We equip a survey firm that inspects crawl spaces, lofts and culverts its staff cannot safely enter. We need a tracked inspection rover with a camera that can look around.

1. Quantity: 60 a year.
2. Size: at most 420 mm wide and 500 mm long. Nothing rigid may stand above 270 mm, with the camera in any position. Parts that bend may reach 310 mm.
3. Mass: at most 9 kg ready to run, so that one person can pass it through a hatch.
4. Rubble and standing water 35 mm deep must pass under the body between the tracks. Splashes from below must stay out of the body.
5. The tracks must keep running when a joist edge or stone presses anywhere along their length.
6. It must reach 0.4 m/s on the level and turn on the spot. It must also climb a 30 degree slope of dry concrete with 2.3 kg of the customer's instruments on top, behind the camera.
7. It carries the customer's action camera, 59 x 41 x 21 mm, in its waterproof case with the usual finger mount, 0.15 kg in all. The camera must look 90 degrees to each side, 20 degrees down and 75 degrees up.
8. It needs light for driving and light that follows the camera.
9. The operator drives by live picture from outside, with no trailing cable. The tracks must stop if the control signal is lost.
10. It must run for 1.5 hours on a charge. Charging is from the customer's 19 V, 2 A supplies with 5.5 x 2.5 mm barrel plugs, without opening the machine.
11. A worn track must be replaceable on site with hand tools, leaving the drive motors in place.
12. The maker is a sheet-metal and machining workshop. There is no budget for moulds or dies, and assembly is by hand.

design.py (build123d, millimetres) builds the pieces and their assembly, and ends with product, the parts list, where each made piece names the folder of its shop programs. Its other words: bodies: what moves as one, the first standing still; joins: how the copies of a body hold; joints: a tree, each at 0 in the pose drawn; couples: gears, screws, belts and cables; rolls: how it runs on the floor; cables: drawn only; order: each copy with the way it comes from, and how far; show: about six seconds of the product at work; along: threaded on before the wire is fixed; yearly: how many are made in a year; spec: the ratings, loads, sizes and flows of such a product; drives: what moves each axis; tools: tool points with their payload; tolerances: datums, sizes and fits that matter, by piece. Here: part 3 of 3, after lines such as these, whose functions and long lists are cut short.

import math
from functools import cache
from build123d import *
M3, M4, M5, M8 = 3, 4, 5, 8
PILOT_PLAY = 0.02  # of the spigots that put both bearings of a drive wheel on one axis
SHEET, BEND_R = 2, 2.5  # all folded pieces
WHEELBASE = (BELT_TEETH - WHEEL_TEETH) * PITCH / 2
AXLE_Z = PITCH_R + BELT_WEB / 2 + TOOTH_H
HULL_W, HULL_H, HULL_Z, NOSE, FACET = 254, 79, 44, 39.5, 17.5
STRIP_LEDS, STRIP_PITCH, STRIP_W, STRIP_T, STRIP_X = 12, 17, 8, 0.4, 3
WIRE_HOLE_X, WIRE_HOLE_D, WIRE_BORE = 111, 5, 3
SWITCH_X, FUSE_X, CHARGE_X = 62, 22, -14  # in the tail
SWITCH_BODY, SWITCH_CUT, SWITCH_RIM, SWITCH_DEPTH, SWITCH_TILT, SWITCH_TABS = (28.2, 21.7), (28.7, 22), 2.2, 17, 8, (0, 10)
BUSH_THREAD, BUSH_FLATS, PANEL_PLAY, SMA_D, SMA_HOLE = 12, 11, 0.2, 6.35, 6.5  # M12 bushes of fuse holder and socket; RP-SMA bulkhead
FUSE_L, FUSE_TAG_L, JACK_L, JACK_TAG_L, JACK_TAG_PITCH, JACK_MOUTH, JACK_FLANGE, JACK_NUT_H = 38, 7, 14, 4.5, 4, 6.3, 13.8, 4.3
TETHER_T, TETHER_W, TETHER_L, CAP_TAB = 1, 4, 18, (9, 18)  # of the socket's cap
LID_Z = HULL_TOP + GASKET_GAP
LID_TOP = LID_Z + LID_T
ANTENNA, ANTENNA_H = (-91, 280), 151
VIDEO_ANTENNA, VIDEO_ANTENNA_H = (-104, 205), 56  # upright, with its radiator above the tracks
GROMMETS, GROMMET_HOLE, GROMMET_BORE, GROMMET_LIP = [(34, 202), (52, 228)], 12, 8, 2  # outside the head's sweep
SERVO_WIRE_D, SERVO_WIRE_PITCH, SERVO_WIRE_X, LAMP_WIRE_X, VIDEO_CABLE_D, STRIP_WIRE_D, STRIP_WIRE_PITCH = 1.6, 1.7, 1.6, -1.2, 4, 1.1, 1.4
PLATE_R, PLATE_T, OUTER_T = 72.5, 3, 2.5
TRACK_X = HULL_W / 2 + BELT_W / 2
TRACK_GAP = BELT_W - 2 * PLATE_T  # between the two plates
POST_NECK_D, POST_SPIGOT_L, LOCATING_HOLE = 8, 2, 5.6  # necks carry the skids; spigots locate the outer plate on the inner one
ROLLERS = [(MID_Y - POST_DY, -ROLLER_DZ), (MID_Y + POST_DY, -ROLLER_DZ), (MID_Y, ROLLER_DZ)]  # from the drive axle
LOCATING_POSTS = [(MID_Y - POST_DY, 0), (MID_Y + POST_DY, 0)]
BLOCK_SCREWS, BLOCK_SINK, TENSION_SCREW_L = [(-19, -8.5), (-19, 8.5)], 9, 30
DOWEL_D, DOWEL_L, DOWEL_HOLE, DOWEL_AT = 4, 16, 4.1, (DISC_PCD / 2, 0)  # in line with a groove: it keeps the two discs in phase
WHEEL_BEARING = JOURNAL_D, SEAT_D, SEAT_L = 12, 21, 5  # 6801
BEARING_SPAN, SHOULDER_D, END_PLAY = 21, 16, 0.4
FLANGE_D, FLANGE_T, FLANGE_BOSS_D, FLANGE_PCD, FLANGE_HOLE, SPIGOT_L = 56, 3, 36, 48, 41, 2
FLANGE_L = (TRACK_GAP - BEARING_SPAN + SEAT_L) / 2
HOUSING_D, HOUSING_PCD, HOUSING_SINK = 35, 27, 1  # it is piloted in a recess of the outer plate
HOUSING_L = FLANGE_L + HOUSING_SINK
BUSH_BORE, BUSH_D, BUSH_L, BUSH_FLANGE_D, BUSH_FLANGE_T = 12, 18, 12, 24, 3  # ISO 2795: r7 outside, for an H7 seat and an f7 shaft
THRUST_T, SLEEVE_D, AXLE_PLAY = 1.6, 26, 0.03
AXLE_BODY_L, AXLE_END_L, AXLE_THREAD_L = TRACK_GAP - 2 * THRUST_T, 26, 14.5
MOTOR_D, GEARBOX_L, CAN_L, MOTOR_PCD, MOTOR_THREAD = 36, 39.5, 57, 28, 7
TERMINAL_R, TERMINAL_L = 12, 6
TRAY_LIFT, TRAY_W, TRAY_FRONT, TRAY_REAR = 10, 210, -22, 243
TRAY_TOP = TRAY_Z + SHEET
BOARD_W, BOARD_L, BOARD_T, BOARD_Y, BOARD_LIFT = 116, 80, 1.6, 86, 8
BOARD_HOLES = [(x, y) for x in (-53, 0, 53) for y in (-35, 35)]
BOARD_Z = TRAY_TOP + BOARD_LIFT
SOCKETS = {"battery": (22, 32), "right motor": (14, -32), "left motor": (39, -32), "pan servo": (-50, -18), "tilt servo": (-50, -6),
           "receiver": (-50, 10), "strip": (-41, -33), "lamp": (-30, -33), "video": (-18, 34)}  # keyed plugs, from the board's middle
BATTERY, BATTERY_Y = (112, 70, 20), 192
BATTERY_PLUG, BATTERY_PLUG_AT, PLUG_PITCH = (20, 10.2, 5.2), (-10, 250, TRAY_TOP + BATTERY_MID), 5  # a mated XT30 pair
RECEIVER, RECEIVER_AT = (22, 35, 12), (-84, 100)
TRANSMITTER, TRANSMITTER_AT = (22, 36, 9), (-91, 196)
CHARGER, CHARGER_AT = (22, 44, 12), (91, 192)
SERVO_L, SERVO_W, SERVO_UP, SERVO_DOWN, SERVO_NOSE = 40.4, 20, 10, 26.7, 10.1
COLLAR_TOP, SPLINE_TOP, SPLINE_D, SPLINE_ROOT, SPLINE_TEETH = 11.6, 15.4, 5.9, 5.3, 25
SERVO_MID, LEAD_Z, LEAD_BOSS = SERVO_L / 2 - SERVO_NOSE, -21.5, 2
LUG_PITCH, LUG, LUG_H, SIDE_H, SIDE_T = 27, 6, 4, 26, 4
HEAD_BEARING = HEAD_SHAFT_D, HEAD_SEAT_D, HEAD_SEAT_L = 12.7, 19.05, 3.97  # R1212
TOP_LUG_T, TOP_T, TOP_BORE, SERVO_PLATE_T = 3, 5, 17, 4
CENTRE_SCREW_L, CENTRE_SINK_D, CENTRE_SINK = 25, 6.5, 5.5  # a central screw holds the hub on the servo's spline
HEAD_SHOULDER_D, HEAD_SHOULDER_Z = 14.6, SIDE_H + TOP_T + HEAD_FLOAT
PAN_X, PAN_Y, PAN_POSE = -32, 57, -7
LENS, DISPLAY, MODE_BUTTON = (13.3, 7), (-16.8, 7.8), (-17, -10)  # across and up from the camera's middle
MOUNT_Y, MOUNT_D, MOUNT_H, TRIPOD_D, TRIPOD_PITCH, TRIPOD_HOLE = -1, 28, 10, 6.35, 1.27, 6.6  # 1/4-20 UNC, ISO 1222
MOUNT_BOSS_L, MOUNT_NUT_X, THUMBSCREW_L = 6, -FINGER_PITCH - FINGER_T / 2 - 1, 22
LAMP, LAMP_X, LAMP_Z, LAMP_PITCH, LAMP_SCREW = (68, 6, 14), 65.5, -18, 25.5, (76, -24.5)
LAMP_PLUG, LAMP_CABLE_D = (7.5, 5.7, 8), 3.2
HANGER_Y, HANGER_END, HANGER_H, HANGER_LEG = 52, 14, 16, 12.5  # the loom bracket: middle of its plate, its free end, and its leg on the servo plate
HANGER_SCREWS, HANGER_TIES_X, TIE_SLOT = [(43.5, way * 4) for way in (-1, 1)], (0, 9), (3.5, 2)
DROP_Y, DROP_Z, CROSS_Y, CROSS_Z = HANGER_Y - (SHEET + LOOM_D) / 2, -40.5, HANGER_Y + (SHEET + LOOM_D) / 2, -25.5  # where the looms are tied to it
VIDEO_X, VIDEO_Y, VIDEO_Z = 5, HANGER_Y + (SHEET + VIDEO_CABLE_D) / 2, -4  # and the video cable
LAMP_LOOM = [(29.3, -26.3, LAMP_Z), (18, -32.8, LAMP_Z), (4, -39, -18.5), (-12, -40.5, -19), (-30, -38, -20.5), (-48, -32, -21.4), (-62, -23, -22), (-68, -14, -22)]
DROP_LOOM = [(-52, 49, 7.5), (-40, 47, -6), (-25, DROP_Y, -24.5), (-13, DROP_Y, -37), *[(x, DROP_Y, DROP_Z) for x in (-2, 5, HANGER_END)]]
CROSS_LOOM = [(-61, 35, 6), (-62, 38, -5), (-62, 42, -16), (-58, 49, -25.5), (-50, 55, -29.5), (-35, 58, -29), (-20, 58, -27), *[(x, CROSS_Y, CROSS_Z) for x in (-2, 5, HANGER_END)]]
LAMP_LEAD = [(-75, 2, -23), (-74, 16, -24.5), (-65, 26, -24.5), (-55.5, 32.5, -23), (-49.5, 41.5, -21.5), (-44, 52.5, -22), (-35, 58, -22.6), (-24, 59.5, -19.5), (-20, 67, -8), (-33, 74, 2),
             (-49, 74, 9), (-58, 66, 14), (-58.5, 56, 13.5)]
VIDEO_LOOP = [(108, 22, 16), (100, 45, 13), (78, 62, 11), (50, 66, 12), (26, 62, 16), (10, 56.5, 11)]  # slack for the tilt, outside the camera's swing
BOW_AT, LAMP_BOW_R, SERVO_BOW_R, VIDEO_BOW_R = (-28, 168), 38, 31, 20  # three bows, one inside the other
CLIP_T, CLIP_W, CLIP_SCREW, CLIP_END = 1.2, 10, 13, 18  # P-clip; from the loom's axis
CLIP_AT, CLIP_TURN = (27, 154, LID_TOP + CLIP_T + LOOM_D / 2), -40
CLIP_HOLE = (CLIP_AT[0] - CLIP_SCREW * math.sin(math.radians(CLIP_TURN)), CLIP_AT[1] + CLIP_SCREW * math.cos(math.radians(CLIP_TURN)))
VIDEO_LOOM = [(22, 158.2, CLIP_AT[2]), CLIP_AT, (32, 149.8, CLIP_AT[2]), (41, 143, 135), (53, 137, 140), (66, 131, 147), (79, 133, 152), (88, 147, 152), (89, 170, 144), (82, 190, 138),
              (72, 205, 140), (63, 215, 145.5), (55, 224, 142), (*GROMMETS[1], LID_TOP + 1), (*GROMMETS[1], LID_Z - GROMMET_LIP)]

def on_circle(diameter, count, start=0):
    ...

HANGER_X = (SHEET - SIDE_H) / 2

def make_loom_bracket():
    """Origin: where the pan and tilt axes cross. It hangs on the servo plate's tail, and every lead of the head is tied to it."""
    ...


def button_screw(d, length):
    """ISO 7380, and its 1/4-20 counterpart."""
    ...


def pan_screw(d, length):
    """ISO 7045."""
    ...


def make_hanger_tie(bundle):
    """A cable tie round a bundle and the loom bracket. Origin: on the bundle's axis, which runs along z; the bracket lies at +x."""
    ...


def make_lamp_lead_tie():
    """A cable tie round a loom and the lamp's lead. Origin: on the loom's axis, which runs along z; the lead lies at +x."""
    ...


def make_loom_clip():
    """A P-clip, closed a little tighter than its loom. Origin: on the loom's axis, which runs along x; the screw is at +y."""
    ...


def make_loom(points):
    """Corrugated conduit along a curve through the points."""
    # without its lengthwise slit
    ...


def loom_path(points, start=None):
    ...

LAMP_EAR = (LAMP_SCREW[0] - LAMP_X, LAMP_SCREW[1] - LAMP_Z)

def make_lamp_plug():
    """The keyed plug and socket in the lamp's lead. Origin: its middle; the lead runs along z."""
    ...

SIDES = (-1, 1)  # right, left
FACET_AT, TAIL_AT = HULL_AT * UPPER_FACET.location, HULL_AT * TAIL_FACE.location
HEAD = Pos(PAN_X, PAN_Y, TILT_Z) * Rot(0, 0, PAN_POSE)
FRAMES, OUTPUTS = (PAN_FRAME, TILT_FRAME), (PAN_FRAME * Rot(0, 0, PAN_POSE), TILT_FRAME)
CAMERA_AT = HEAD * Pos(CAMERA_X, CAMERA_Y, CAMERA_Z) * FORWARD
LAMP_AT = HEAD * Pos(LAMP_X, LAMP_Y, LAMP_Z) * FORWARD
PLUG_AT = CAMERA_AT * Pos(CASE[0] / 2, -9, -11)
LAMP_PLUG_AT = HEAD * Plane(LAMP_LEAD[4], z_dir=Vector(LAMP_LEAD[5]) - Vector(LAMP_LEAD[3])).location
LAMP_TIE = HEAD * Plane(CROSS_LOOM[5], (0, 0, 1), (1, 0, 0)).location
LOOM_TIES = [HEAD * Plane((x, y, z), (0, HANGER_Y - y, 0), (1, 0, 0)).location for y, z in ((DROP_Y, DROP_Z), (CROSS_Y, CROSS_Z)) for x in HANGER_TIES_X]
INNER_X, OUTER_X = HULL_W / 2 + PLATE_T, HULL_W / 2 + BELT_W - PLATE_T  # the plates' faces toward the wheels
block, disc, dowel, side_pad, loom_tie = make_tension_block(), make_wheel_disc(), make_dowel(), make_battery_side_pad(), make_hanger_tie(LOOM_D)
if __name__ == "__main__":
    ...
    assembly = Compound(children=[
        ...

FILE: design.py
        LAMP_AT * Pos(*LAMP_EAR, LAMP[1] - 2) * pan_screw(M3, 8),  # Lamp screw-1
        HEAD * make_loom(LAMP_LOOM),  # Lamp loom-1
        HEAD * make_loom_bracket(),  # Loom bracket-1
        *[HEAD * Pos(HANGER_X + SHEET / 2, y, z) * Rot(0, 90, 0) * button_screw(M3, 6) for y, z in HANGER_SCREWS],  # Loom bracket screw, thread lock
        HEAD * make_loom(DROP_LOOM),  # Drop loom-1
        HEAD * make_loom(CROSS_LOOM),  # Cross loom-1
        *[at * loom_tie for at in LOOM_TIES],  # Loom tie
        HEAD * Pos(VIDEO_X, VIDEO_Y, VIDEO_Z) * Rot(0, 0, -90) * make_hanger_tie(VIDEO_CABLE_D),  # Video cable tie-1
        LAMP_TIE * make_lamp_lead_tie(),  # Lamp lead tie-1
        LAMP_PLUG_AT * make_lamp_plug(),  # Lamp plug-1
        Location() * make_loom(VIDEO_LOOM),  # Video loom-1
        Pos(*CLIP_AT) * Rot(0, 0, CLIP_TURN) * make_loom_clip(),  # Loom clip-1
        Pos(*CLIP_HOLE, LID_TOP + 2 * CLIP_T) * button_screw(M4, 6),  # Clip screw, thread lock-1
    ])


# ================================================================ product
def locked(name):
    """Screws get medium thread lock, but for the drain's, the instruments' and those beside the plastics of camera and lamp, which it would crack."""
    dry = ("Drain screw", "Instrument screw", "Lamp screw", "Lamp bracket screw", "Mount screw")
    return f"{name}, thread lock" if name.endswith(" screw") and name not in dry else name


def nth(name, k=0, each=1):
    """The names of the k-th set of copies."""
    return [f"{locked(name)}-{k * each + i + 1}" for i in range(each)]


def point(place, *p):
    return list((place * Pos(*p)).position)


def way(place, *v):
    return list(Vector(point(place, *v)) - place.position)


def made(name, material, finish):
    return {name: {"folder": name.lower().replace(" ", "_"), "material": material, "finish": finish}}


def bought(name, what, material, finish, grams, **more):
    return {name: {"bought": what, "material": material, "finish": finish, "grams": grams, **more}}


def standard(what, *names, finish="stainless steel"):
    return {locked(name): {"bought": what, "finish": finish} for name in names}


def thread(male, d, pitch, start, end):
    return {"male": male, "d": d, "pitch": pitch, "from": list(start), "to": list(end)}


def put(copies, *moves):
    """A step of assembly; its moves lead from the copies' place outward."""
    if len(moves) == 1:
        return {"put": copies, "from": list(Vector(moves[0]).normalized()), "travel": Vector(moves[0]).length}
    return {"put": copies, "path": [list(m) for m in moves]} if moves else {"put": copies}


def group(name, *steps):
    return {"group": name, "steps": list(steps)}


RED, BRIGHT, HARD, BLACK = "#b0122a anodised aluminium", "aluminium", "grey anodised aluminium", "black plastic"
SHEET_ALLOY, BAR_ALLOY = "aluminium 5052-H32", "aluminium 6061-T6"
GEARMOTOR = "planetary gear motor 36 mm, 12 V, 60 rpm, 3 N m"
SERVO = "hobby servo standard 55 g, metal gears, 1 N m, 6 V, with potentiometer"
ACTION_CAMERA = "action camera 59 x 41 in its waterproof case, with video and 5 V plug"
LED_LAMP, LED_STRIP = "three-LED lamp module 12 V 1.5 W", "LED strip 12 V 1 W, self-adhesive"
ROCKER, JACK = "rectangular rocker switch 31 x 25, cut-out 28.5 x 22, 1-pole, 16 A, splash-proof", "DC barrel socket, panel 5.5 x 2.5, M12, 24 V 5 A"
SEALANT, TIE = "polyurethane sealant", "cable tie 2.5 x 100, nylon, 80 N"
WHEEL_BALL, HEAD_BALL = "ball bearing 6801-2RS C3, 12 x 21 x 5, sealed", "ball bearing R1212-ZZ, 12.7 x 19.05 x 3.97, stainless"
CONDUIT, SMA_THREAD = "corrugated conduit 9.5 mm, slit, polyamide, cut to length", (SMA_D, 0.706)

PIECES = {
    **made("Hull", SHEET_ALLOY, RED), **made("Inner plate", SHEET_ALLOY, RED), **made("Outer plate", SHEET_ALLOY, RED), **made("Left outer plate", SHEET_ALLOY, RED),
    **made("Tension block", BAR_ALLOY, RED), **made("Controller board", "FR4", "green plastic"), **made("Idler axle", "stainless steel 303", "stainless steel"),
    **made("Post", BAR_ALLOY, HARD), **made("Locating post", BAR_ALLOY, BRIGHT), **made("Drive hub", "aluminium 7075-T6", HARD),
    **{k: v for name in ("Lid", "Tray", "Battery strap", "Lamp bracket", "Loom bracket") for k, v in made(name, SHEET_ALLOY, BRIGHT).items()},
    **{k: v for name in ("Lid gasket", "Battery pad", "Battery mat", "Battery side pad") for k, v in made(name, "foam", "black foam").items()},

    **{k: v for name in ("Wheel disc", "Roller", "Return roller", "Track skid") for k, v in made(name, "HDPE", BLACK).items()},
    **{k: v for name in ("Lid rail", "Idler hub", "Motor flange", "Bearing housing", "Frame side", "Bearing plate", "Servo plate",
                         "Hub shaft", "Hub spacer", "Camera bracket") for k, v in made(name, BAR_ALLOY, BRIGHT).items()},

    **bought("Track belt", "double-sided timing belt H, 12.7 mm pitch, 84 teeth, 41 wide, with guide rib", "rubber", "#26251f rubber", 215, flexible=True),
    **bought("Gearbox", GEARMOTOR, "steel and zinc", "steel", 182, threads=[thread(False, M3, 0.5, (x, y, 0), (x, y, -MOTOR_THREAD)) for x, y in on_circle(MOTOR_PCD, 4, 45)]),
    **bought("Motor", GEARMOTOR, "zinc steel", "zinc steel", 215), **bought("Motor shaft", GEARMOTOR, "steel C45", "steel", 11),
    **bought("Shaft seal", "rotary shaft seal 12 x 18 x 3, nbr", "rubber NBR", "black rubber", 0.9),
    **bought("Wheel bearing outer ring", WHEEL_BALL, "bearing steel", "ground steel", 4.2), **bought("Wheel bearing inner ring", WHEEL_BALL, "bearing steel", "ground steel", 1.8),
    **bought("Head bearing outer ring", HEAD_BALL, "stainless steel", "ground steel", 2.1), **bought("Head bearing inner ring", HEAD_BALL, "stainless steel", "ground steel", 1.2),
    **bought("Idler bush", "flanged sintered bush 12 x 18 x 12, flange 24 x 3", "sintered bronze SINT-A50, oil-soaked", "bronze", 15),
    **bought("Seam seal", f"{SEALANT}, bead 2.5 mm", "rubber", "#2a1418 rubber", 4), **bought("Rail end seal", SEALANT, "rubber", "black rubber", 0.1),
    **bought("Servo seal", SEALANT, "rubber", "black rubber", 0.3), **bought("Strip lead seal", SEALANT, "rubber", "black rubber", 0.1),
    **bought("Head lead seal", SEALANT, "rubber", "black rubber", 0.5), **bought("Video lead seal", SEALANT, "rubber", "black rubber", 0.5),
    **{k: v for name in ("Head lead tie", "Video lead tie", "Loom tie", "Video cable tie", "Lamp lead tie") for k, v in bought(name, TIE, "pa66", BLACK, 0.3, flexible=True).items()},
    **bought("Loom clip", "P-clip for 9.5 mm, 10 wide, hole M4, nylon", "pa66", BLACK, 0.8, flexible=True),
    **bought("Grommet", "rubber grommet for a 12 mm hole, 12 x 8, 3 mm panel", "rubber EPDM", "black rubber", 1, flexible=True),
    **bought("Strip grommet", "miniature grommet for a 5 mm hole, bore 3, 2 mm panel", "rubber EPDM", "black rubber", 0.1, flexible=True),
    **bought("Servo", SERVO, "pa6, glass-filled", BLACK, 54),
    **bought("Servo output", SERVO, "brass", "brass", 1.2, threads=[thread(False, M3, 0.5, (0, 0, SPLINE_TOP), (0, 0, SPLINE_TOP - 4.8))]),

    **bought("Battery", "lithium-ion battery pack 3S2P, 11.1 V 5.2 Ah, with protection board and thermistor", "cells in shrink sleeve", "#2456a8 plastic", 300),
    **bought("Battery plug", "XT30 plug and socket, keyed, 15 A", "PA66", "yellow plastic", 2.3),
    **bought("Charger", "charger module for 3 lithium-ion cells, 15 to 24 V in, 12.6 V 2 A out, with 3 A fuses, blocking diodes and thermistor input", "aluminium", "black anodised aluminium", 16),
    **bought("Radio receiver", "radio receiver 2.4 GHz, 8 channels, serial output, 5 V 0.2 W, with failsafe", "ABS", BLACK, 11),
    **bought("Video transmitter", "video transmitter 5.8 GHz, 12 V 3 W, with 5 V camera outlet", "aluminium", "black anodised aluminium", 18),
    **bought("Whip antenna", "whip antenna 2.4 GHz on RP-SMA bulkhead", "TPU", BLACK, 18, threads=[thread(True, *SMA_THREAD, (0, 0, 0), (0, 0, -8))]),
    **bought("Video antenna", "dipole antenna 5.8 GHz on RP-SMA bulkhead", "TPU", BLACK, 8, threads=[thread(True, *SMA_THREAD, (0, 0, 0), (0, 0, -8))]),
    **bought("Antenna nut", "thin panel nut 1/4-36, hexagon 7.9, 1.8 thick, brass", "brass", "nickel", 0.4, threads=[thread(False, *SMA_THREAD, (0, 0, 0), (0, 0, 1.8))]),
    **bought("Main switch", ROCKER, "pa66", BLACK, 9.4), **bought("Main switch rocker", ROCKER, "pa66", BLACK, 3.1),
    **bought("Fuse holder", "panel fuse holder 6.3 x 32, M12, sealed cap, with 15 A fuse", "pa66", BLACK, 10, threads=[thread(True, BUSH_THREAD, 1, (0, 0, 0), (0, 0, -10))]),
    **bought("Fuse holder nut", "thin panel nut M12x1, hexagon 14, 2 thick, brass", "brass", "nickel", 1, threads=[thread(False, BUSH_THREAD, 1, (0, 0, 0), (0, 0, 2))]),
    **bought("Charge socket", JACK, "pa6, glass-filled", BLACK, 2, threads=[thread(True, BUSH_THREAD, 1, (0, 0, 0), (0, 0, -JACK_L))]),
    **bought("Charge socket nut", JACK, "brass, nickel-plated", "nickel", 2.1, threads=[thread(False, BUSH_THREAD, 1, (0, 0, -SHEET), (0, 0, -SHEET - JACK_NUT_H))]),
    **bought("Charge contacts", JACK, "brass, nickel-plated", "nickel", 0.6), **bought("Charge socket cap", "dust cap for a 6.3 mm mouth, with pull tab and tether ring M12", "rubber EPDM", "black rubber", 1),
    **bought("LED strip", LED_STRIP, "polyimide", "white plastic", 2), **bought("Strip LED", LED_STRIP, "silicone", "#f4f0b8 plastic", 0.03),
    **bought("Lamp housing", LED_LAMP, "ASA", BLACK, 9), **bought("Lamp reflector", LED_LAMP, "PC", "white plastic", 0.1), **bought("Lamp LED", LED_LAMP, "silicone", "#e4ee8c plastic", 0.1),
    **bought("Camera body", ACTION_CAMERA, "PC-ABS", "#c9c8c2 paint", 76), **bought("Camera bezel", ACTION_CAMERA, "PC", BLACK, 0.2),
    **bought("Camera display", ACTION_CAMERA, "glass", "#5d7468 plastic", 0.3), **bought("Camera lens", ACTION_CAMERA, "glass", "#15151a plastic", 11),
    **bought("Camera case", ACTION_CAMERA, "PC", "clear", 32), **bought("Case door", ACTION_CAMERA, "PC", "clear", 18),
    **bought("Lens frame", ACTION_CAMERA, "PC", BLACK, 3.5), **bought("Lens window", ACTION_CAMERA, "glass", "clear", 2.6), **bought("Case latch", ACTION_CAMERA, "PC", BLACK, 5),
    **bought("Case button", ACTION_CAMERA, "stainless steel", "stainless steel", 1.5), **bought("Side button", ACTION_CAMERA, "stainless steel", "stainless steel", 0.7),
    **bought("Video plug", ACTION_CAMERA, "PVC", BLACK, 3),
    **bought("Camera mount", "tripod adapter for action cameras, 1/4-20", "PC", BLACK, 11, threads=[thread(False, TRIPOD_D, TRIPOD_PITCH, (0, 0, 0), (0, 0, MOUNT_H - 1))]),
    **bought("Thumbscrew", "action camera thumbscrew M5", "stainless steel", BLACK, 9, threads=[thread(True, M5, 0.8, (0, 0, -8), (0, 0, -THUMBSCREW_L))]),
    **bought("Mount screw", "button head screw 1/4-20 x 5/8, with nylon locking patch", "stainless steel", "stainless steel", 5, threads=[thread(True, TRIPOD_D, TRIPOD_PITCH, (0, 0, 0), (0, 0, -15.9))]),
    **bought("Mount washer", "large or penny washer M6, 25 x 1.5", "stainless steel", "stainless steel", 5.4),
    **{k: v for name, grams in (("Lamp", 2.5), ("Drop", 2), ("Cross", 2.5), ("Video", 4.5)) for k, v in bought(f"{name} loom", CONDUIT, "PA6", BLACK, grams, flexible=True).items()},
    **bought("Lamp plug", "inline plug and socket, keyed, 2.5 mm pitch, 3 A", "PA66", "white plastic", 0.5),
    **bought("Tray standoff", "aluminium round spacer M4 x 10, threaded, outside 8", "aluminium", BRIGHT, 1.1, threads=[thread(False, M4, 0.7, (0, 0, 0), (0, 0, TRAY_LIFT))]),
    **bought("Lid stop", "distance ring 3.2 x 5 x 2", "aluminium", BRIGHT, 0.06),
    **bought("Instrument washer", "nylon washer M4, 4.3 x 9 x 0.8", "pa66", "white plastic", 0.05),
    **bought("Slot cover washer", "large or penny washer M8, 30 x 1.5, zinc steel", "mild steel", "zinc steel", 7.7),
    **bought("Slot seal", "closed-cell foam washer 14 x 30 x 1.5, EPDM", "foam", "black foam", 0.1),
    **bought("Slot shim", "shim washer DIN 988, 8 x 14 x 1, stainless", "stainless steel", "stainless steel", 0.8),

    **standard("ISO4762 M3x8", "Housing screw", "Frame screw"), **standard("ISO4762 M3x10", "Ear screw"), **standard(f"ISO4762 M3x{CENTRE_SCREW_L}", "Centre screw"),
    **standard("ISO4762 M3x10", "Lid end screw", finish="blackened stainless steel"), **standard("ISO7380 M3x10", "Lid side screw", finish="blackened stainless steel"),
    **standard("ISO7380 M3x16", "Motor screw"), **standard("ISO4762 M4x10", "Post screw"), **standard(f"ISO4762 M4x{TENSION_SCREW_L}", "Tension screw"),
    **standard("ISO7380 M3x6", "Board screw", "Strap screw", "Flange screw", "Loom bracket screw"), **standard("ISO7380 M3x10", "Bearing plate screw", "Lamp bracket screw"),
    **standard("ISO7380 M3x12", "Hub screw"), **standard("ISO7380 M4x6", "Tray screw", "Clip screw", "Instrument screw"), **standard("ISO7380 M4x8", "Side screw", "Block screw"),
    **standard("ISO7380 M4x12", "Disc screw"), **standard("ISO7380 M5x6", "Drain screw"), **standard("ISO7045 M4x6", "Belly screw"), **standard("ISO7045 M3x8", "Lamp screw"),
    **standard("ISO4032 M5", "Mount nut"), **standard("ISO7040 M8", "Axle nut"), **standard("ISO7089 M8", "Thrust washer"), **standard("ISO7089 M3", "Ear washer"),
    **standard(f"ISO2338 {DOWEL_D}x{DOWEL_L}", "Disc dowel"), **standard("NYLON M5", "Drain washer", finish="white plastic"),
    **standard("CLINCH M3", "Lid clinch nut", "Strap clinch nut", "Lamp clinch nut", finish="zinc steel"), **standard("CLINCH M4", "Side clinch nut", finish="zinc steel"),
    **standard("CLINCH M5", "Drain clinch nut", finish="zinc steel"), **standard(f"STANDOFF M3x{SHEET + BOARD_LIFT}", "Board standoff", finish="zinc steel"),
}

# ---- what moves
NAMES = ("right", "left")
CAMERA_UNIT = [f"{name}-1" for name in ("Camera case", "Camera body", "Camera bezel", "Camera display", "Camera lens", "Case door", "Lens frame", "Lens window",
                                        "Case latch", "Side button", "Video plug")] + nth("Case button", 0, 2)
LAMP_UNIT = ["Lamp housing-1", *nth("Lamp reflector", 0, 3), *nth("Lamp LED", 0, 3)]


def discs(k):
    return nth("Wheel disc", k, 2) + nth("Disc screw", k, 8) + nth("Disc dowel", k)


def rollers(k):
    return nth("Roller", k, 2) + nth("Return roller", k)


def head_output(k):
    return [c for name in ("Servo output", "Hub shaft", "Centre screw", "Hub spacer", "Head bearing inner ring") for c in nth(name, k)] + nth("Hub screw", k, 4)


def head_frame(k):
    return [c for name, each in (("Servo", 1), ("Ear washer", 4), ("Ear screw", 4), ("Frame side", 2), ("Frame screw", 4), ("Bearing plate", 1),
                                 ("Bearing plate screw", 4), ("Head bearing outer ring", 1)) for c in nth(name, k, each)]


BODIES = {
    "hull": ["Hull-1"],
    **{f"{side} drive wheel": [*nth("Drive hub", k), *nth("Motor shaft", k), *discs(k), *nth("Wheel bearing inner ring", k),
                               *nth("Wheel bearing inner ring", k + 2)] for k, side in enumerate(NAMES)},
    **{f"{side} idler": [*nth("Idler hub", k), *nth("Idler bush", k, 2), *discs(k + 2)] for k, side in enumerate(NAMES)},
    **{f"{side} roller {i + 1}": [copy] for k, side in enumerate(NAMES) for i, copy in enumerate(rollers(k))},
    "pan stage": head_output(0) + head_frame(1) + nth("Loom bracket screw", 0, 2) + nth("Loom tie", 0, 4)
    + [f"{name}-1" for name in ("Servo plate", "Loom bracket", "Drop loom", "Cross loom", "Video cable tie", "Lamp lead tie", "Lamp plug")],
    "tilt stage": head_output(1) + CAMERA_UNIT + LAMP_UNIT + nth("Lamp bracket screw", 0, 2)
    + [f"{name}-1" for name in ("Camera bracket", "Lamp bracket", "Lamp clinch nut", "Camera mount", "Mount washer", "Mount screw", "Mount nut",
                                "Thumbscrew", "Lamp screw", "Lamp loom")],
    "rocker": ["Main switch rocker-1"],
}


def axle_joint(name, moves, side, y, z=0.0):
    return {"name": name, "type": "hinge", "on": "hull", "moves": moves, "at": [side * TRACK_X, y, AXLE_Z + z], "axis": [1, 0, 0]}


# the idler axles' 10 mm of travel and the camera's finger hinge are settings, clamped by nuts and thumbscrew, and are not listed
JOINTS = [
    *[axle_joint(f"{name} track", f"{name} drive wheel", s, 0) for s, name in zip(SIDES, NAMES)],
    *[axle_joint(f"{name} idler", f"{name} idler", s, WHEELBASE) for s, name in zip(SIDES, NAMES)],
    *[axle_joint(f"{name} roller {i + 1}", f"{name} roller {i + 1}", s, y, z) for s, name in zip(SIDES, NAMES) for i, (y, z) in enumerate(ROLLERS)],
    {"name": "pan", "type": "hinge", "on": "hull", "moves": "pan stage", "at": list(HEAD.position), "axis": [0, 0, 1], "range": [-90 - PAN_POSE, 90 - PAN_POSE]},
    {"name": "tilt", "type": "hinge", "on": "pan stage", "moves": "tilt stage", "at": list(HEAD.position), "axis": way(HEAD, -1, 0, 0), "range": [-20, 75]},
    {"name": "main switch", "type": "hinge", "on": "hull", "moves": "rocker", "at": point(TAIL_AT, SWITCH_X, 0, SWITCH_RIM / 2), "axis": way(TAIL_AT, 0, 1, 0), "range": [0, 2 * SWITCH_TILT],
     "holds_by": ["Main switch rocker-1", "Main switch-1"]},
]

JOINS = [
    *[[nut, "Hull-1", "press"] for nut in nth("Side clinch nut", 0, 8) + nth("Lid clinch nut", 0, 8) + ["Drain clinch nut-1"]],
    *[[insert, "Tray-1", "press"] for insert in nth("Board standoff", 0, len(BOARD_HOLES)) + nth("Strap clinch nut", 0, 2)], ["Lamp clinch nut-1", "Lamp bracket-1", "press"],
    *[[f"{a}-{k + first}", f"{b}-{k}", "press"] for k in (1, 2) for a, first, b in (
        ("Shaft seal", 0, "Motor flange"), ("Wheel bearing inner ring", 0, "Drive hub"), ("Wheel bearing inner ring", 2, "Drive hub"), ("Head bearing inner ring", 0, "Hub shaft"))],
    *[[bush, f"Idler hub-{k + 1}", "press"] for k in (0, 1) for bush in nth("Idler bush", k, 2)], ["Charge socket cap-1", "Charge socket-1", "press"],
    *[[f"Disc dowel-{k + 1}", hub, "press"] for k, hub in enumerate(nth("Drive hub", 0, 2) + nth("Idler hub", 0, 2))],
    *[[stop, "Lid gasket-1", "press"] for stop in nth("Lid stop", 0, 16)],
    *[[f"Head bearing outer ring-{k}", f"Bearing plate-{k}", "glue"] for k in (1, 2)],  # retaining compound
    *[[tie, held, "tie"] for k, loom in enumerate(("Drop loom-1", "Cross loom-1")) for tie in nth("Loom tie", k, 2) for held in (loom, "Loom bracket-1")],
    ["Video cable tie-1", "Loom bracket-1", "tie"], ["Lamp lead tie-1", "Cross loom-1", "tie"], ["Loom clip-1", "Video loom-1", "clamp"],
    *[[ring, "Lid-1", "snap"] for ring in nth("Grommet", 0, 2)], ["Strip grommet-1", "Hull-1", "snap"], ["Main switch-1", "Hull-1", "snap"],
    *[[led, "LED strip-1", "solder"] for led in nth("Strip LED", 0, STRIP_LEDS)],
    # held by the sealant
    *[[f"Seam seal-{k}", wall, "glue"] for k in (1, 2) for wall in ("Hull-1", f"Inner plate-{k}")], ["Servo seal-1", "Lid-1", "glue"], ["Servo seal-1", "Servo-1", "glue"],
    *[[seal, wall, "glue"] for k in (0, 1) for seal in nth("Rail end seal", k, 2) for wall in ("Hull-1", f"Lid rail-{k + 1}")],
    ["Head lead seal-1", "Grommet-1", "glue"], ["Video lead seal-1", "Grommet-2", "glue"], ["Strip lead seal-1", "Strip grommet-1", "glue"],
    ["Video loom-1", "Grommet-2", "glue"], ["Video loom-1", "Video lead seal-1", "glue"], ["Lamp loom-1", "Lamp housing-1", "glue"],
    # held by adhesive backs and tape, which are not drawn
    ["LED strip-1", "Hull-1", "glue"], ["Lid gasket-1", "Hull-1", "glue"], ["Lamp housing-1", "Lamp bracket-1", "glue"],
    *[[pad, "Battery strap-1", "glue"] for pad in ["Battery pad-1", *nth("Battery side pad", 0, 4)]],
    *[[f"{name}-1", "Tray-1", "glue"] for name in ("Battery mat", "Radio receiver", "Video transmitter", "Charger")],
]


# ---- order of assembly
def bearing(kind, k):
    return nth(f"{kind} bearing outer ring", k) + nth(f"{kind} bearing inner ring", k)


def disc_steps(k, move):
    return [put(nth("Wheel disc", k), move), put(nth("Disc screw", k, 4), move)]


def track_steps(k):
    """One side, from the inner plate outward. The slack belt slides on sideways, eased over the rollers; the outer discs then shut its rib in."""
    name, out = NAMES[k], lambda travel: (SIDES[k] * travel, 0, 0)
    return [
        group(f"{name} inner frame", put(nth("Inner plate", k)), put(nth("Lid rail", k), out(-20)), put(nth("Side screw", 2 * k + 1, 4), out(20)),
              put(nth("Tension block", 2 * k), out(-20)), put(nth("Block screw", 2 * k, 2), out(20)), put(nth("Tension screw", 2 * k), (0, -30, 0)),
              put(nth("Track skid", 2 * k), out(20)), put(nth("Post", k, 3) + nth("Locating post", k, 2), out(20)), put(nth("Post screw", 2 * k, 5), out(-20)),
              put(nth("Thrust washer", 2 * k), out(45)), put(nth("Idler axle", k), out(50)),
              put(nth("Slot shim", k), out(-20)), put(nth("Slot seal", k), out(-20)), put(nth("Slot cover washer", k), out(-20)), put(nth("Axle nut", 2 * k), out(-20))),
        put([f"@{name} inner frame"], out(40)), put(nth("Side screw", 2 * k, 4), out(60)),
        group(f"{name} motor", put(nth("Motor flange", k)), put(nth("Shaft seal", k), out(-15)),
              put(nth("Gearbox", k) + nth("Motor", k) + nth("Motor shaft", k), out(-30)), put(nth("Motor screw", k, 4), out(25))),
        put([f"@{name} motor"], out(170)), put(nth("Flange screw", k, 4), out(60)),
        group(f"{name} drive wheel", put(nth("Drive hub", k)), put(nth("Disc dowel", k), out(20)), put(bearing("Wheel", k), out(-15)), put(bearing("Wheel", k + 2), out(15)),
              *disc_steps(2 * k, out(-30))),
        put([f"@{name} drive wheel"], out(60)),
        group(f"{name} idler", put(nth("Idler hub", k)), put(nth("Disc dowel", k + 2), out(20)), put(nth("Idler bush", 2 * k), out(-20)), put(nth("Idler bush", 2 * k + 1), out(20)),
              *disc_steps(2 * k + 4, out(-30))),
        put([f"@{name} idler"], out(60)), put(nth("Thrust washer", 2 * k + 1), out(30)), put(rollers(k), out(60)),
        put(nth("Track belt", k), out(60)), *disc_steps(2 * k + 1, out(60)), *disc_steps(2 * k + 5, out(60)), put(nth("Track skid", 2 * k + 1), out(20)),
        group(f"{name} outer frame", put(nth("Bearing housing", k)), put([("Outer plate-1", "Left outer plate-1")[k]], out(20)),
              put(nth("Housing screw", k, 4), out(20)), put(nth("Tension block", 2 * k + 1), out(20)), put(nth("Block screw", 2 * k + 1, 2), out(-20))),
        put([f"@{name} outer frame"], out(40)), put(nth("Post screw", 2 * k + 1, 5), out(35)), put(nth("Tension screw", 2 * k + 1), (0, -30, 0), out(30)),
        put(nth("Axle nut", 2 * k + 1), out(20)),
    ]


def frame_steps(k):
    """Servo, bearing and hub of the pan or the tilt frame, once its sides stand. The servo lies loose until the hub's socket has centred it; its screws come last.
    All screws are tightened before the retaining compound in the bearing's seat sets."""
    up = lambda travel: way(FRAMES[k], 0, 0, travel)
    return [
        put(nth("Servo", k) + nth("Servo output", k), up(60)), put(nth("Ear washer", k, 4), up(40)),
        group(f"head hub {k + 1}", put(nth("Hub shaft", k)), put(bearing("Head", k), up(-25)), put(nth("Bearing plate", k), up(-25))),
        put([f"@head hub {k + 1}"], up(30)), put(nth("Bearing plate screw", k, 4), up(20)), put(nth("Centre screw", k), up(40)),
        put(nth("Ear screw", k, 4), up(50)), put(nth("Hub spacer", k), up(15)),
    ]


ABOVE, BELOW, BEHIND = (0, 0, 120), (0, 0, -40), (0, 50, 0)
ORDER = [
    put(["Hull-1"]),
    *[put(nth("Side clinch nut", k, 4), (-10 * s, 0, 0), ABOVE) for k, s in enumerate(SIDES)],
    *[put(nth("Lid clinch nut", k, 4), (0, 0, -8), (0, -30 * s, 0), ABOVE) for k, s in enumerate(SIDES)],
    put(["Drain clinch nut-1"], (0, 0, 8), BEHIND, ABOVE), put(["Drain washer-1"], BELOW), put(["Drain screw-1"], BELOW),
    group("charge socket", put(["Charge socket-1", "Charge contacts-1"]), {"put": ["Charge socket cap-1"], "in_place": "threaded"}),
    put(["Main switch-1", "Main switch rocker-1"], BEHIND), put(["Fuse holder-1"], (0, 60, 0)), put(["@charge socket"], BEHIND),
    put(["Fuse holder nut-1", "Charge socket nut-1"], (0, -55, 0), ABOVE),
    group("tray", put(["Tray-1"]), put(nth("Board standoff", 0, len(BOARD_HOLES)) + nth("Strap clinch nut", 0, 2), BELOW),
          put(nth("Tray standoff", 0, 8), BELOW), put(nth("Tray screw", 0, 8), ABOVE),
          put(["Controller board-1"], ABOVE), put(nth("Board screw", 0, len(BOARD_HOLES)), ABOVE), put(["Radio receiver-1", "Video transmitter-1", "Charger-1", "Battery mat-1"], ABOVE)),
    put(["@tray"], (0, 0, 5), (0, 30, 0), ABOVE), put(nth("Belly screw", 0, 8), BELOW),
    *track_steps(0), *track_steps(1),
    {"put": nth("Seam seal", 0, 2) + nth("Rail end seal", 0, 4), "in_place": "poured"},
    put(["LED strip-1", *nth("Strip LED", 0, STRIP_LEDS)], (0, -60, 60)), put(["Strip grommet-1"], (0, -60, 60)),
    {"put": ["Strip lead seal-1"], "in_place": "poured"}, put(["Battery-1", "Battery plug-1"], ABOVE),
    group("strap", put(["Battery strap-1"]), put(["Battery pad-1", *nth("Battery side pad", 0, 4)], BELOW)), put(["@strap"], ABOVE), put(nth("Strap screw", 0, 2), ABOVE),
    put(["Lid gasket-1"], (0, 0, 3), (0, 400, 0)), put(nth("Lid stop", 0, 16), ABOVE),
    group("deck", put(["Lid-1"]), put(nth("Instrument washer", 0, 4), ABOVE), put(nth("Instrument screw", 0, 4), ABOVE),
          put(nth("Grommet", 0, 2), ABOVE), put(["Whip antenna-1", "Video antenna-1"], ABOVE), put(nth("Antenna nut", 0, 2), BELOW),
          put(nth("Frame side", 0, 2), ABOVE), put(nth("Frame screw", 0, 4), BELOW), *frame_steps(0),
          put(["Frame side-4"], ABOVE), put(nth("Hub screw", 0, 4), ABOVE), put(["Servo plate-1"], way(HEAD, -30, 0, 0)), put(["Frame side-3"], ABOVE),
          put(nth("Frame screw", 1, 4), way(HEAD, -30, 0, 0)), *frame_steps(1), put(["Loom bracket-1"], way(HEAD, 0, 30, 0)), put(nth("Loom bracket screw", 0, 2), way(HEAD, 40, 0, 0)),
          group("camera foot", put(["Lamp bracket-1"]), put(["Lamp clinch nut-1"], way(HEAD, 0, 40, 0)), put(["Camera bracket-1"], BELOW), put(nth("Lamp bracket screw", 0, 2), ABOVE),
                put(["Camera mount-1"], ABOVE), put(["Mount washer-1"], BELOW), put(["Mount screw-1"], BELOW), put(["Mount nut-1"], way(HEAD, -8, 0, 0), ABOVE)),
          put(["@camera foot"], way(HEAD, 20, 0, 0)), put(nth("Hub screw", 1, 4), way(HEAD, 12, 0, 0), ABOVE),
          put(LAMP_UNIT, way(HEAD, 0, -40, 0)), put(["Lamp screw-1"], way(HEAD, 0, -40, 0)), put(CAMERA_UNIT, ABOVE), put(["Thumbscrew-1"], way(HEAD, 60, 0, 0)),
          *[{"put": [f"{name} loom-1"], "in_place": "opened"} for name in ("Lamp", "Drop", "Cross", "Video")], put(["Lamp plug-1"], way(HEAD, -6, -6, 6), ABOVE),
          {"put": ["Loom clip-1"], "in_place": "opened"}, put(nth("Clip screw"), ABOVE), {"put": ["Servo seal-1", "Head lead seal-1", "Video lead seal-1"], "in_place": "poured"},
          {"put": ["Head lead tie-1", "Video lead tie-1", "Video cable tie-1", "Lamp lead tie-1", *nth("Loom tie", 0, 4)], "in_place": "tied"}),
    put(["@deck"], ABOVE), put(nth("Lid end screw", 0, 8) + nth("Lid side screw", 0, 8), ABOVE),
]


# ---- cables
def laid(body, d, *points):
    """Stations along straight runs, whose bends have a radius of over three diameters."""
    points = [Vector(*p) for p in points]
    runs = [b - a for a, b in zip(points, points[1:])]
    stations = [(points[0], runs[0])]
    for corner, before, after in zip(points[1:], runs, runs[1:]):
        back = min(3.5 * d * math.tan(math.radians(before.get_angle(after) / 2)), 0.48 * before.length, 0.48 * after.length)
        stations += [(corner - before.normalized() * back, before), (corner + after.normalized() * back, after)]
    return [[body, list(at), list(heading.normalized())] for at, heading in stations + [(points[-1], runs[-1])]]


def along(body, place, path, step=12):
    count = round(path.length / step)
    return [[body, point(place, *(path @ (k / count))), way(place, *(path % (k / count)))] for k in range(count + 1)]


def twisted(path, strand):
    """One of the tilt servo's three wires: twisted where they run bare, side by side in their looms."""
    count, bare = round(path.length / 3), path.length - loom_path(CROSS_LOOM).length
    stations = []
    for k in range(count + 1):
        at = HEAD * path.location_at(k / count, frame_method=FrameMethod.CORRECTED) * Rot(0, 0, 120 * strand + 90 * min(k, bare // 3))
        stations.append(["pan stage", point(at, 0.95, 0, 0), way(at, 0, 0.5 if 3 * k < bare else 0, 1)])
    return stations


def socket(name, pin=0.0, high=None):
    """A pin of a keyed socket on the board, or a point above it."""
    x, y = SOCKETS[name]
    return (x + pin, y + BOARD_Y, high or BOARD_Z + BOARD_T)


def beside(stations, offset):
    """One wire of a flat row, which lies level along the stations."""
    row, across = [], Vector(0, 1, 0)
    for body, at, heading in stations:
        level = Vector(0, 0, 1).cross(Vector(heading))
        across = level.normalized() if level.length > 0.5 else across
        row.append([body, list(Vector(at) + across * offset), heading])
    return row


def pan_loop(d, descent, radius, first):
    """A lead's slack for the pan: what hangs from the loom bracket turns with the head, and a bow from the angle `first` round to the rear lies on the lid."""
    bow = [Vector(*BOW_AT, LID_TOP + d / 2) + Vector(radius, 0).rotate(Axis.Z, turn) for turn in range(first, 89, -30)]
    points = [Vector(point(HEAD, *p)) for p in descent] + bow
    stations = along("hull", Location(), Edge.make_spline(points, [(points[1] - points[0]).normalized(), Vector(1, 0, 0)], scale=False), 8)
    hanging = next(k for k, (_, at, _) in enumerate(stations) if at[2] < LID_TOP + 5 or math.dist(at[:2], (PAN_X, PAN_Y)) > 85)
    return [["pan stage", *s[1:]] for s in stations[:hanging]] + stations[hanging:]


def to_board(d, loop, dx, dy, arch, name, pin, high):
    """From the bow over an arch, down through the lid's grommet, and round a hairpin to a socket."""
    (x, y), (_, start, _), top = (GROMMETS[0][0] + dx, GROMMETS[0][1]), loop[-1], high + 12
    over = laid("hull", d, start, (x - 34, *start[1:]), (x - 21, start[1], LID_TOP + arch), (x, y, LID_TOP + arch), (x, y, LID_Z - 6))
    hairpin = [(x, y + dy, LID_Z), (x, y + dy, top), (80, y + dy, top), (80, 100, top), (-10, 100, high)]
    return beside(loop + over[1:], dy) + laid("hull", d, *hairpin, *plugged(name, pin, high))[1:]


def lamp_plug_end(side):
    return [["pan stage", point(LAMP_PLUG_AT, 0, 0, side * LAMP_PLUG[2] / 2), way(LAMP_PLUG_AT, 0, 0, 1)]]


def cable(d, colour, *stations):
    return {"d": d, "finish": f"{colour} plastic", "through": [s for part in stations for s in part]}


def inside(d, colour, *points):
    return cable(d, colour, laid("hull", d, *points))


def plugged(name, pin, high):
    return socket(name, pin, high), socket(name, pin)


TAIL_Y, PANEL_Z, BATTERY_END = WHEELBASE + NOSE, HULL_Z + HULL_H / 2, BATTERY_Y + BATTERY[1] / 2
FUSE_END, JACK_END, SWITCH_END = TAIL_Y - FUSE_L - FUSE_TAG_L, TAIL_Y + TETHER_T - JACK_L - JACK_TAG_L, TAIL_Y - SWITCH_DEPTH - 9
PLUG_IN, PLUG_OUT = (BATTERY_PLUG_AT[0] + side * BATTERY_PLUG[0] / 2 for side in SIDES)
MINUS_Y, PLUS_Y = (BATTERY_PLUG_AT[1] + side * PLUG_PITCH / 2 for side in SIDES)
LEAD_HIGH = BATTERY_PLUG_AT[2]
MOTOR_END = INNER_X - SPIGOT_L - GEARBOX_L - CAN_L - TERMINAL_L
STRIP_END = STRIP_X + STRIP_LEDS * STRIP_PITCH / 2
CHARGER_END, CHARGER_Z = CHARGER_AT[1] + CHARGER[1] / 2, TRAY_TOP + CHARGER[2] / 2
TILT_LEAD = [(-SIDE_H / 2 + LEAD_Z, -SERVO_NOSE - LEAD_BOSS, 0), (-30, -20, -1), (-25, -22, -7), (-23, -20, -16), (-26, -13, -23), (-37, 2, -24), (-48, 11, -18), (-58, 18, -10),
             (-62, 21, -1), (-61.5, 23, 7), (-61, 29, 11), *CROSS_LOOM]
LAMP_WAY = loom_path(LAMP_LOOM + LAMP_LEAD[:5])
VIDEO_WAY = loom_path([(HEAD.inverse() * PLUG_AT * Pos(5, 0, -9)).position, *VIDEO_LOOP, (VIDEO_X, VIDEO_Y, VIDEO_Z + 2), (VIDEO_X, VIDEO_Y, VIDEO_Z)], (0, 1, 0))
# from the loom bracket down to the lid
LAMP_DESCENT = [(HANGER_END + 1, DROP_Y, DROP_Z), (HANGER_END + 3, DROP_Y, DROP_Z), (26, 51, -43), (28, 62, -49.5), (20, 71, -53.5), (7, 73, -54.8)]
SERVO_DESCENT = [(HANGER_END + 1, CROSS_Y, CROSS_Z), (HANGER_END + 3, CROSS_Y, CROSS_Z), (27, 62, -30), (33, 70, -41), (30, 78, -50.5), (19, 81, -54.7), (6, 80, -55.6)]
VIDEO_DESCENT = [(VIDEO_X, VIDEO_Y, VIDEO_Z - 1), (VIDEO_X, VIDEO_Y, VIDEO_Z - 3), (7, 60.5, -16.5), (13, 69, -25), (18, 78, -37), (14, 88, -48), (2, 91, -53.5)]

# Rails
#   11.1 V, 12 A at most: battery, its XT30 plug, 15 A fuse, main switch, XT30 socket of the controller board. The switch cuts every drive.
#   6 V, 3 A: the board's converter, for both servos.   5 V, 0.1 A: its regulator, for controller and receiver.
# Loads
#   right and left gearmotor: one H-bridge each, whose sensed current the controller limits to 4 A (4.5 N m), by two 0.75 mm2 wires to a VH socket; shorted windings brake them
#   pan and tilt servo, with their potentiometers: 6 V and a pulse from the controller, by three wires each
#   lamp and strip: 11.1 V, 0.25 A, through a resetting fuse and one low-side switch
#   video transmitter: 11.1 V, 0.5 A, through a resetting fuse and a filter; it feeds the camera 5 V through the video cable and has its own coax to the upright dipole
#   receiver: 5 V and serial data, by a JST PH plug that the servos' XH sockets do not take; coax to the whip antenna. The controller stops both tracks when its frames fail.
#   charger: from the charge socket (a 19 V, 2 A supply), through its own 3 A fuse; it gives 12.6 V, 2 A to the main fuse's outlet and the plug's minus, with the switch off too,
#     reads the pack's thermistor, and blocks the way back, so that the socket is dead
# Every lead from the lid has a hairpin of slack, so that the lid lifts far enough for a hand to reach the plugs.
# The plugs on the board's sockets and the push-on terminals are not drawn
CABLES = [
    *[inside(2.8, colour, (x, BATTERY_END, LEAD_HIGH), (x, y, LEAD_HIGH), (PLUG_IN, y, LEAD_HIGH)) for colour, x, y in (("red", -47, PLUS_Y), ("black", -42, MINUS_Y))],
    inside(2.8, "red", (PLUG_OUT, PLUS_Y, LEAD_HIGH), (FUSE_X - 3, PLUS_Y, LEAD_HIGH), (FUSE_X - 3, 270, PANEL_Z), (FUSE_X - 3, FUSE_END, PANEL_Z)),
    inside(2.8, "red", (FUSE_X + 3, FUSE_END, PANEL_Z - 1.5), (FUSE_X + 3, 264, PANEL_Z - 1.5), (SWITCH_X + SWITCH_TABS[0], 264, PANEL_Z), (SWITCH_X + SWITCH_TABS[0], SWITCH_END, PANEL_Z)),
    inside(2.8, "red", (SWITCH_X + SWITCH_TABS[1], SWITCH_END, PANEL_Z), (SWITCH_X + SWITCH_TABS[1], 270, PANEL_Z), (SWITCH_X + SWITCH_TABS[1], 240, 96), (30, 160, 96),
           *plugged("battery", 2.5, 96)),
    inside(2.8, "black", (PLUG_OUT, MINUS_Y, LEAD_HIGH - 1), (22, MINUS_Y, LEAD_HIGH - 1), (22, MINUS_Y, 96), (18, 160, 96), *plugged("battery", -2.5, 96)),
    *[inside(1.8, colour, (CHARGE_X, JACK_END, z), (CHARGE_X, y, z), (CHARGE_X, y, CHARGER_Z), (CHARGER_AT[0] + dx, y, CHARGER_Z), (CHARGER_AT[0] + dx, CHARGER_END, CHARGER_Z))
      for colour, dx, y, z in (("red", 3, 296, PANEL_Z), ("black", 8, 303, PANEL_Z - JACK_TAG_PITCH))],
    inside(1.8, "red", (CHARGER_AT[0] - 3, CHARGER_END, CHARGER_Z), (CHARGER_AT[0] - 3, 254, CHARGER_Z), (50, 254, 74), (30, 254, 90), (FUSE_X + 3, 272, 90), (FUSE_X + 3, FUSE_END, PANEL_Z + 1.5)),
    inside(1.8, "black", (CHARGER_AT[0] - 8, CHARGER_END, CHARGER_Z), (CHARGER_AT[0] - 8, 241, CHARGER_Z), (14, 241, LEAD_HIGH + 2), (8, MINUS_Y, LEAD_HIGH + 2), (PLUG_OUT, MINUS_Y, LEAD_HIGH + 2)),
    inside(1.5, "white", (46, BATTERY_END, LEAD_HIGH), (46, 237, LEAD_HIGH), (69, 237, LEAD_HIGH), (69, CHARGER_END - 4, CHARGER_Z), (CHARGER_AT[0] - CHARGER[0] / 2, CHARGER_END - 4, CHARGER_Z)),
    *[inside(1.8, colour, (s * MOTOR_END, y, AXLE_Z), (s * x, y, AXLE_Z), (s * x, 27, AXLE_Z + 4), *plugged(f"{name} motor", s * pin, 94))
      for s, name in zip(SIDES, NAMES) for y, x, pin, colour in ((TERMINAL_R, 13, 2, "red"), (-TERMINAL_R, 8, -2, "black"))],
    *[inside(1.3, colour, (PAN_X + k, PAN_Y - SERVO_NOSE - LEAD_BOSS, LID_TOP + LEAD_Z), (PAN_X + k, 36 - k, LID_TOP + LEAD_Z), (-105 - k, 36 - k, LID_TOP + LEAD_Z),
             (-105 - k, BOARD_Y + SOCKETS["pan servo"][1], 95 - k), *plugged("pan servo", 2.5 * pin, 95 - k)) for k, pin, colour in ((-1.4, 1, "black"), (0, 0, "red"), (1.4, -1, "yellow"))],
    *[cable(SERVO_WIRE_D, colour, twisted(loom_path(TILT_LEAD, (0.3, -1, 0)), k),
            to_board(SERVO_WIRE_D, pan_loop(SERVO_WIRE_D, SERVO_DESCENT, SERVO_BOW_R, 240), SERVO_WIRE_X, SERVO_WIRE_PITCH * (k - 1), 16, "tilt servo", 2.5 * (1 - k), 97 - 2 * k))
      for k, colour in enumerate(("black", "red", "yellow"))],
    cable(LAMP_CABLE_D, "black", along("tilt stage", HEAD, LAMP_WAY.trim(0.04, 0.74)), along("pan stage", HEAD, LAMP_WAY.trim(0.84, 0.96), 8), lamp_plug_end(-1)),
    cable(LAMP_CABLE_D, "black", lamp_plug_end(1), along("pan stage", HEAD, loom_path(LAMP_LEAD[4:] + DROP_LOOM).trim(0.05, 1), 6),
          to_board(LAMP_CABLE_D, pan_loop(LAMP_CABLE_D, LAMP_DESCENT, LAMP_BOW_R, 240), LAMP_WIRE_X, 0, 11, "lamp", 0, 89)),
    cable(VIDEO_CABLE_D, "black", along("tilt stage", HEAD, VIDEO_WAY.trim(0, 0.22)), along("pan stage", HEAD, VIDEO_WAY.trim(0.6, 0.99), 8),
          pan_loop(VIDEO_CABLE_D, VIDEO_DESCENT, VIDEO_BOW_R, 240), along("hull", Location(), loom_path(VIDEO_LOOM), 6),
          laid("hull", VIDEO_CABLE_D, (*GROMMETS[1], LID_TOP + 2), (*GROMMETS[1], 101), (40, 285, 106), (-70, 270, 106), (TRANSMITTER_AT[0], 186, 104),
               (TRANSMITTER_AT[0], 186, TRAY_TOP + TRANSMITTER[2]))[1:]),
    *[inside(STRIP_WIRE_D, colour, point(FACET_AT, STRIP_END - 1, v, STRIP_T + 0.5), point(FACET_AT, STRIP_END + 2, v, 3.5), point(FACET_AT, WIRE_HOLE_X, v, 3.5),
             point(FACET_AT, WIRE_HOLE_X, v, -12), (100, 5 + 2 * v, 104), (0, 30 + 2 * v, 104), *plugged("strip", 1.8 * v, 92))
      for v, colour in ((-STRIP_WIRE_PITCH / 2, "red"), (STRIP_WIRE_PITCH / 2, "black"))],
    inside(2.4, "black", (RECEIVER_AT[0], RECEIVER_AT[1] - 4, TRAY_TOP + RECEIVER[2]), (RECEIVER_AT[0], RECEIVER_AT[1] - 4, 88), *plugged("receiver", 0, 88)),
    inside(2.4, "red", (TRANSMITTER_AT[0], TRANSMITTER_AT[1] - TRANSMITTER[1] / 2, TRAY_TOP + 4), (TRANSMITTER_AT[0], 158, TRAY_TOP + 4), (-60, 140, 88), *plugged("video", 0, 88)),

    inside(1.8, "grey", (RECEIVER_AT[0], RECEIVER_AT[1] + RECEIVER[1] / 2, TRAY_TOP + 8), (RECEIVER_AT[0], 135, TRAY_TOP + 8), (-104, 175, 90), (-15, 205, 90), (-15, 235, 90),
           (*ANTENNA, 96), (*ANTENNA, LID_TOP - 13)),
    inside(1.8, "grey", (TRANSMITTER_AT[0], TRANSMITTER_AT[1] + TRANSMITTER[1] / 2, TRAY_TOP + 5), (TRANSMITTER_AT[0], 228, TRAY_TOP + 5), (-62, 290, 66), (-86, 290, 82),
           (*VIDEO_ANTENNA, 96), (*VIDEO_ANTENNA, LID_TOP - 13)),
]

product = {
    "name": "Tracked inspection rover with pan-tilt camera",
    "yearly": 60,
    "pieces": PIECES,
    "bodies": BODIES,
    "joins": JOINS,
    "joints": JOINTS,
    "couples": [
        *[{"follows": f"{side} idler", "drive": f"{side} track", "between": [f"Wheel disc-{2 * k + 4 + i}", f"Wheel disc-{2 * k + i}"], "belt": f"Track belt-{k + 1}"}
          for k, side in enumerate(NAMES) for i in (1, 2)],
        *[{"follows": f"{side} roller {i + 1}", "drive": f"{side} track", "between": [copy, f"Wheel disc-{2 * k + 1}"], "belt": f"Track belt-{k + 1}"}
          for k, side in enumerate(NAMES) for i, copy in enumerate(rollers(k))],
    ],
    "drives": [
        *[{"joint": f"{side} track", "by": [f"Gearbox-{k + 1}", f"Motor shaft-{k + 1}"], "rated": 3, "peak": 4.5, "speed": 330} for k, side in enumerate(NAMES)],
        *[{"joint": joint, "by": [f"Servo-{k + 1}", f"Servo output-{k + 1}"], "rated": 0.33, "peak": 1, "speed": 350} for k, joint in enumerate(("pan", "tilt"))],
    ],
    "rolls": {"along": [0, -1, 0], "wheels": [[f"{side} track", f"Wheel disc-{2 * k + 1}"] for k, side in enumerate(NAMES)]},
    "tools": [{"on": "Camera lens-1", "at": point(CAMERA_AT, *LENS, 9), "payload_kg": 0}, {"on": "Lid-1", "at": [0, 262, LID_TOP], "payload_kg": 2.3}],
    "tolerances": {
        "Drive hub": {"features": [{"at": [JOURNAL_D / 2, 0, s * BEARING_SPAN / 2], "size": "js6"} for s in SIDES]},
        "Idler hub": {"features": [{"at": [0, 0, 0], "size": "H7"}]},
        "Idler axle": {"features": [{"at": [(BUSH_BORE - AXLE_PLAY) / 2, 0, 0], "size": "js6"}]},
        "Motor flange": {"features": [{"at": [0, 0, FLANGE_L - SEAT_L / 2], "size": "JS7"}, {"at": [(FLANGE_HOLE - PILOT_PLAY) / 2, 0, -SPIGOT_L / 2], "size": "js6"}]},
        "Bearing housing": {"features": [{"at": [0, 0, HOUSING_L - SEAT_L / 2], "size": "JS7"}, {"at": [HOUSING_D / 2, 0, HOUSING_L / 2], "size": "h6"}]},
        "Inner plate": {"features": [{"at": [x, y, PLATE_T / 2], "size": "H7"} for x, y in [(0, 0), *LOCATING_POSTS]]},
        **{name: {"features": [{"at": [x, y, OUTER_T / 2], "size": "H7"} for x, y in LOCATING_POSTS]} for name in ("Outer plate", "Left outer plate")},
        "Locating post": {"features": [{"at": [(LOCATING_HOLE - PILOT_PLAY) / 2, 0, s * (TRACK_GAP + POST_SPIGOT_L) / 2], "size": "js7"} for s in SIDES]},
        "Bearing plate": {"features": [{"at": [0, 0, TOP_T - HEAD_SEAT_L / 2], "size": "JS7"}]},
        "Hub shaft": {"features": [{"at": [HEAD_SHAFT_D / 2, 0, HEAD_SHOULDER_Z - HEAD_SEAT_L / 2], "size": "js6"}]},
    },
    "cables": CABLES,
    "order": ORDER,
    "show": [
        {"light": True, "seconds": 0.5},
        {"move": {"roll": 300}, "seconds": 1.5},
        {"move": {"pan": -60, "tilt": 45}, "seconds": 1.2},
        {"move": {"pan": 60, "tilt": -12}, "seconds": 1.6},
        {"move": {"pan": 0, "tilt": 0, "roll": 0}, "seconds": 1.5},
    ],
    "spec": {"size": [WHEELBASE + 2 * AXLE_Z, 2 * (TRACK_X + AXLE_BODY_L / 2 + AXLE_END_L), LID_TOP + ANTENNA_H],
             "grams": 6600,
             "volts": 11.1, "watts": 32, "run_hours": 1.5},
}
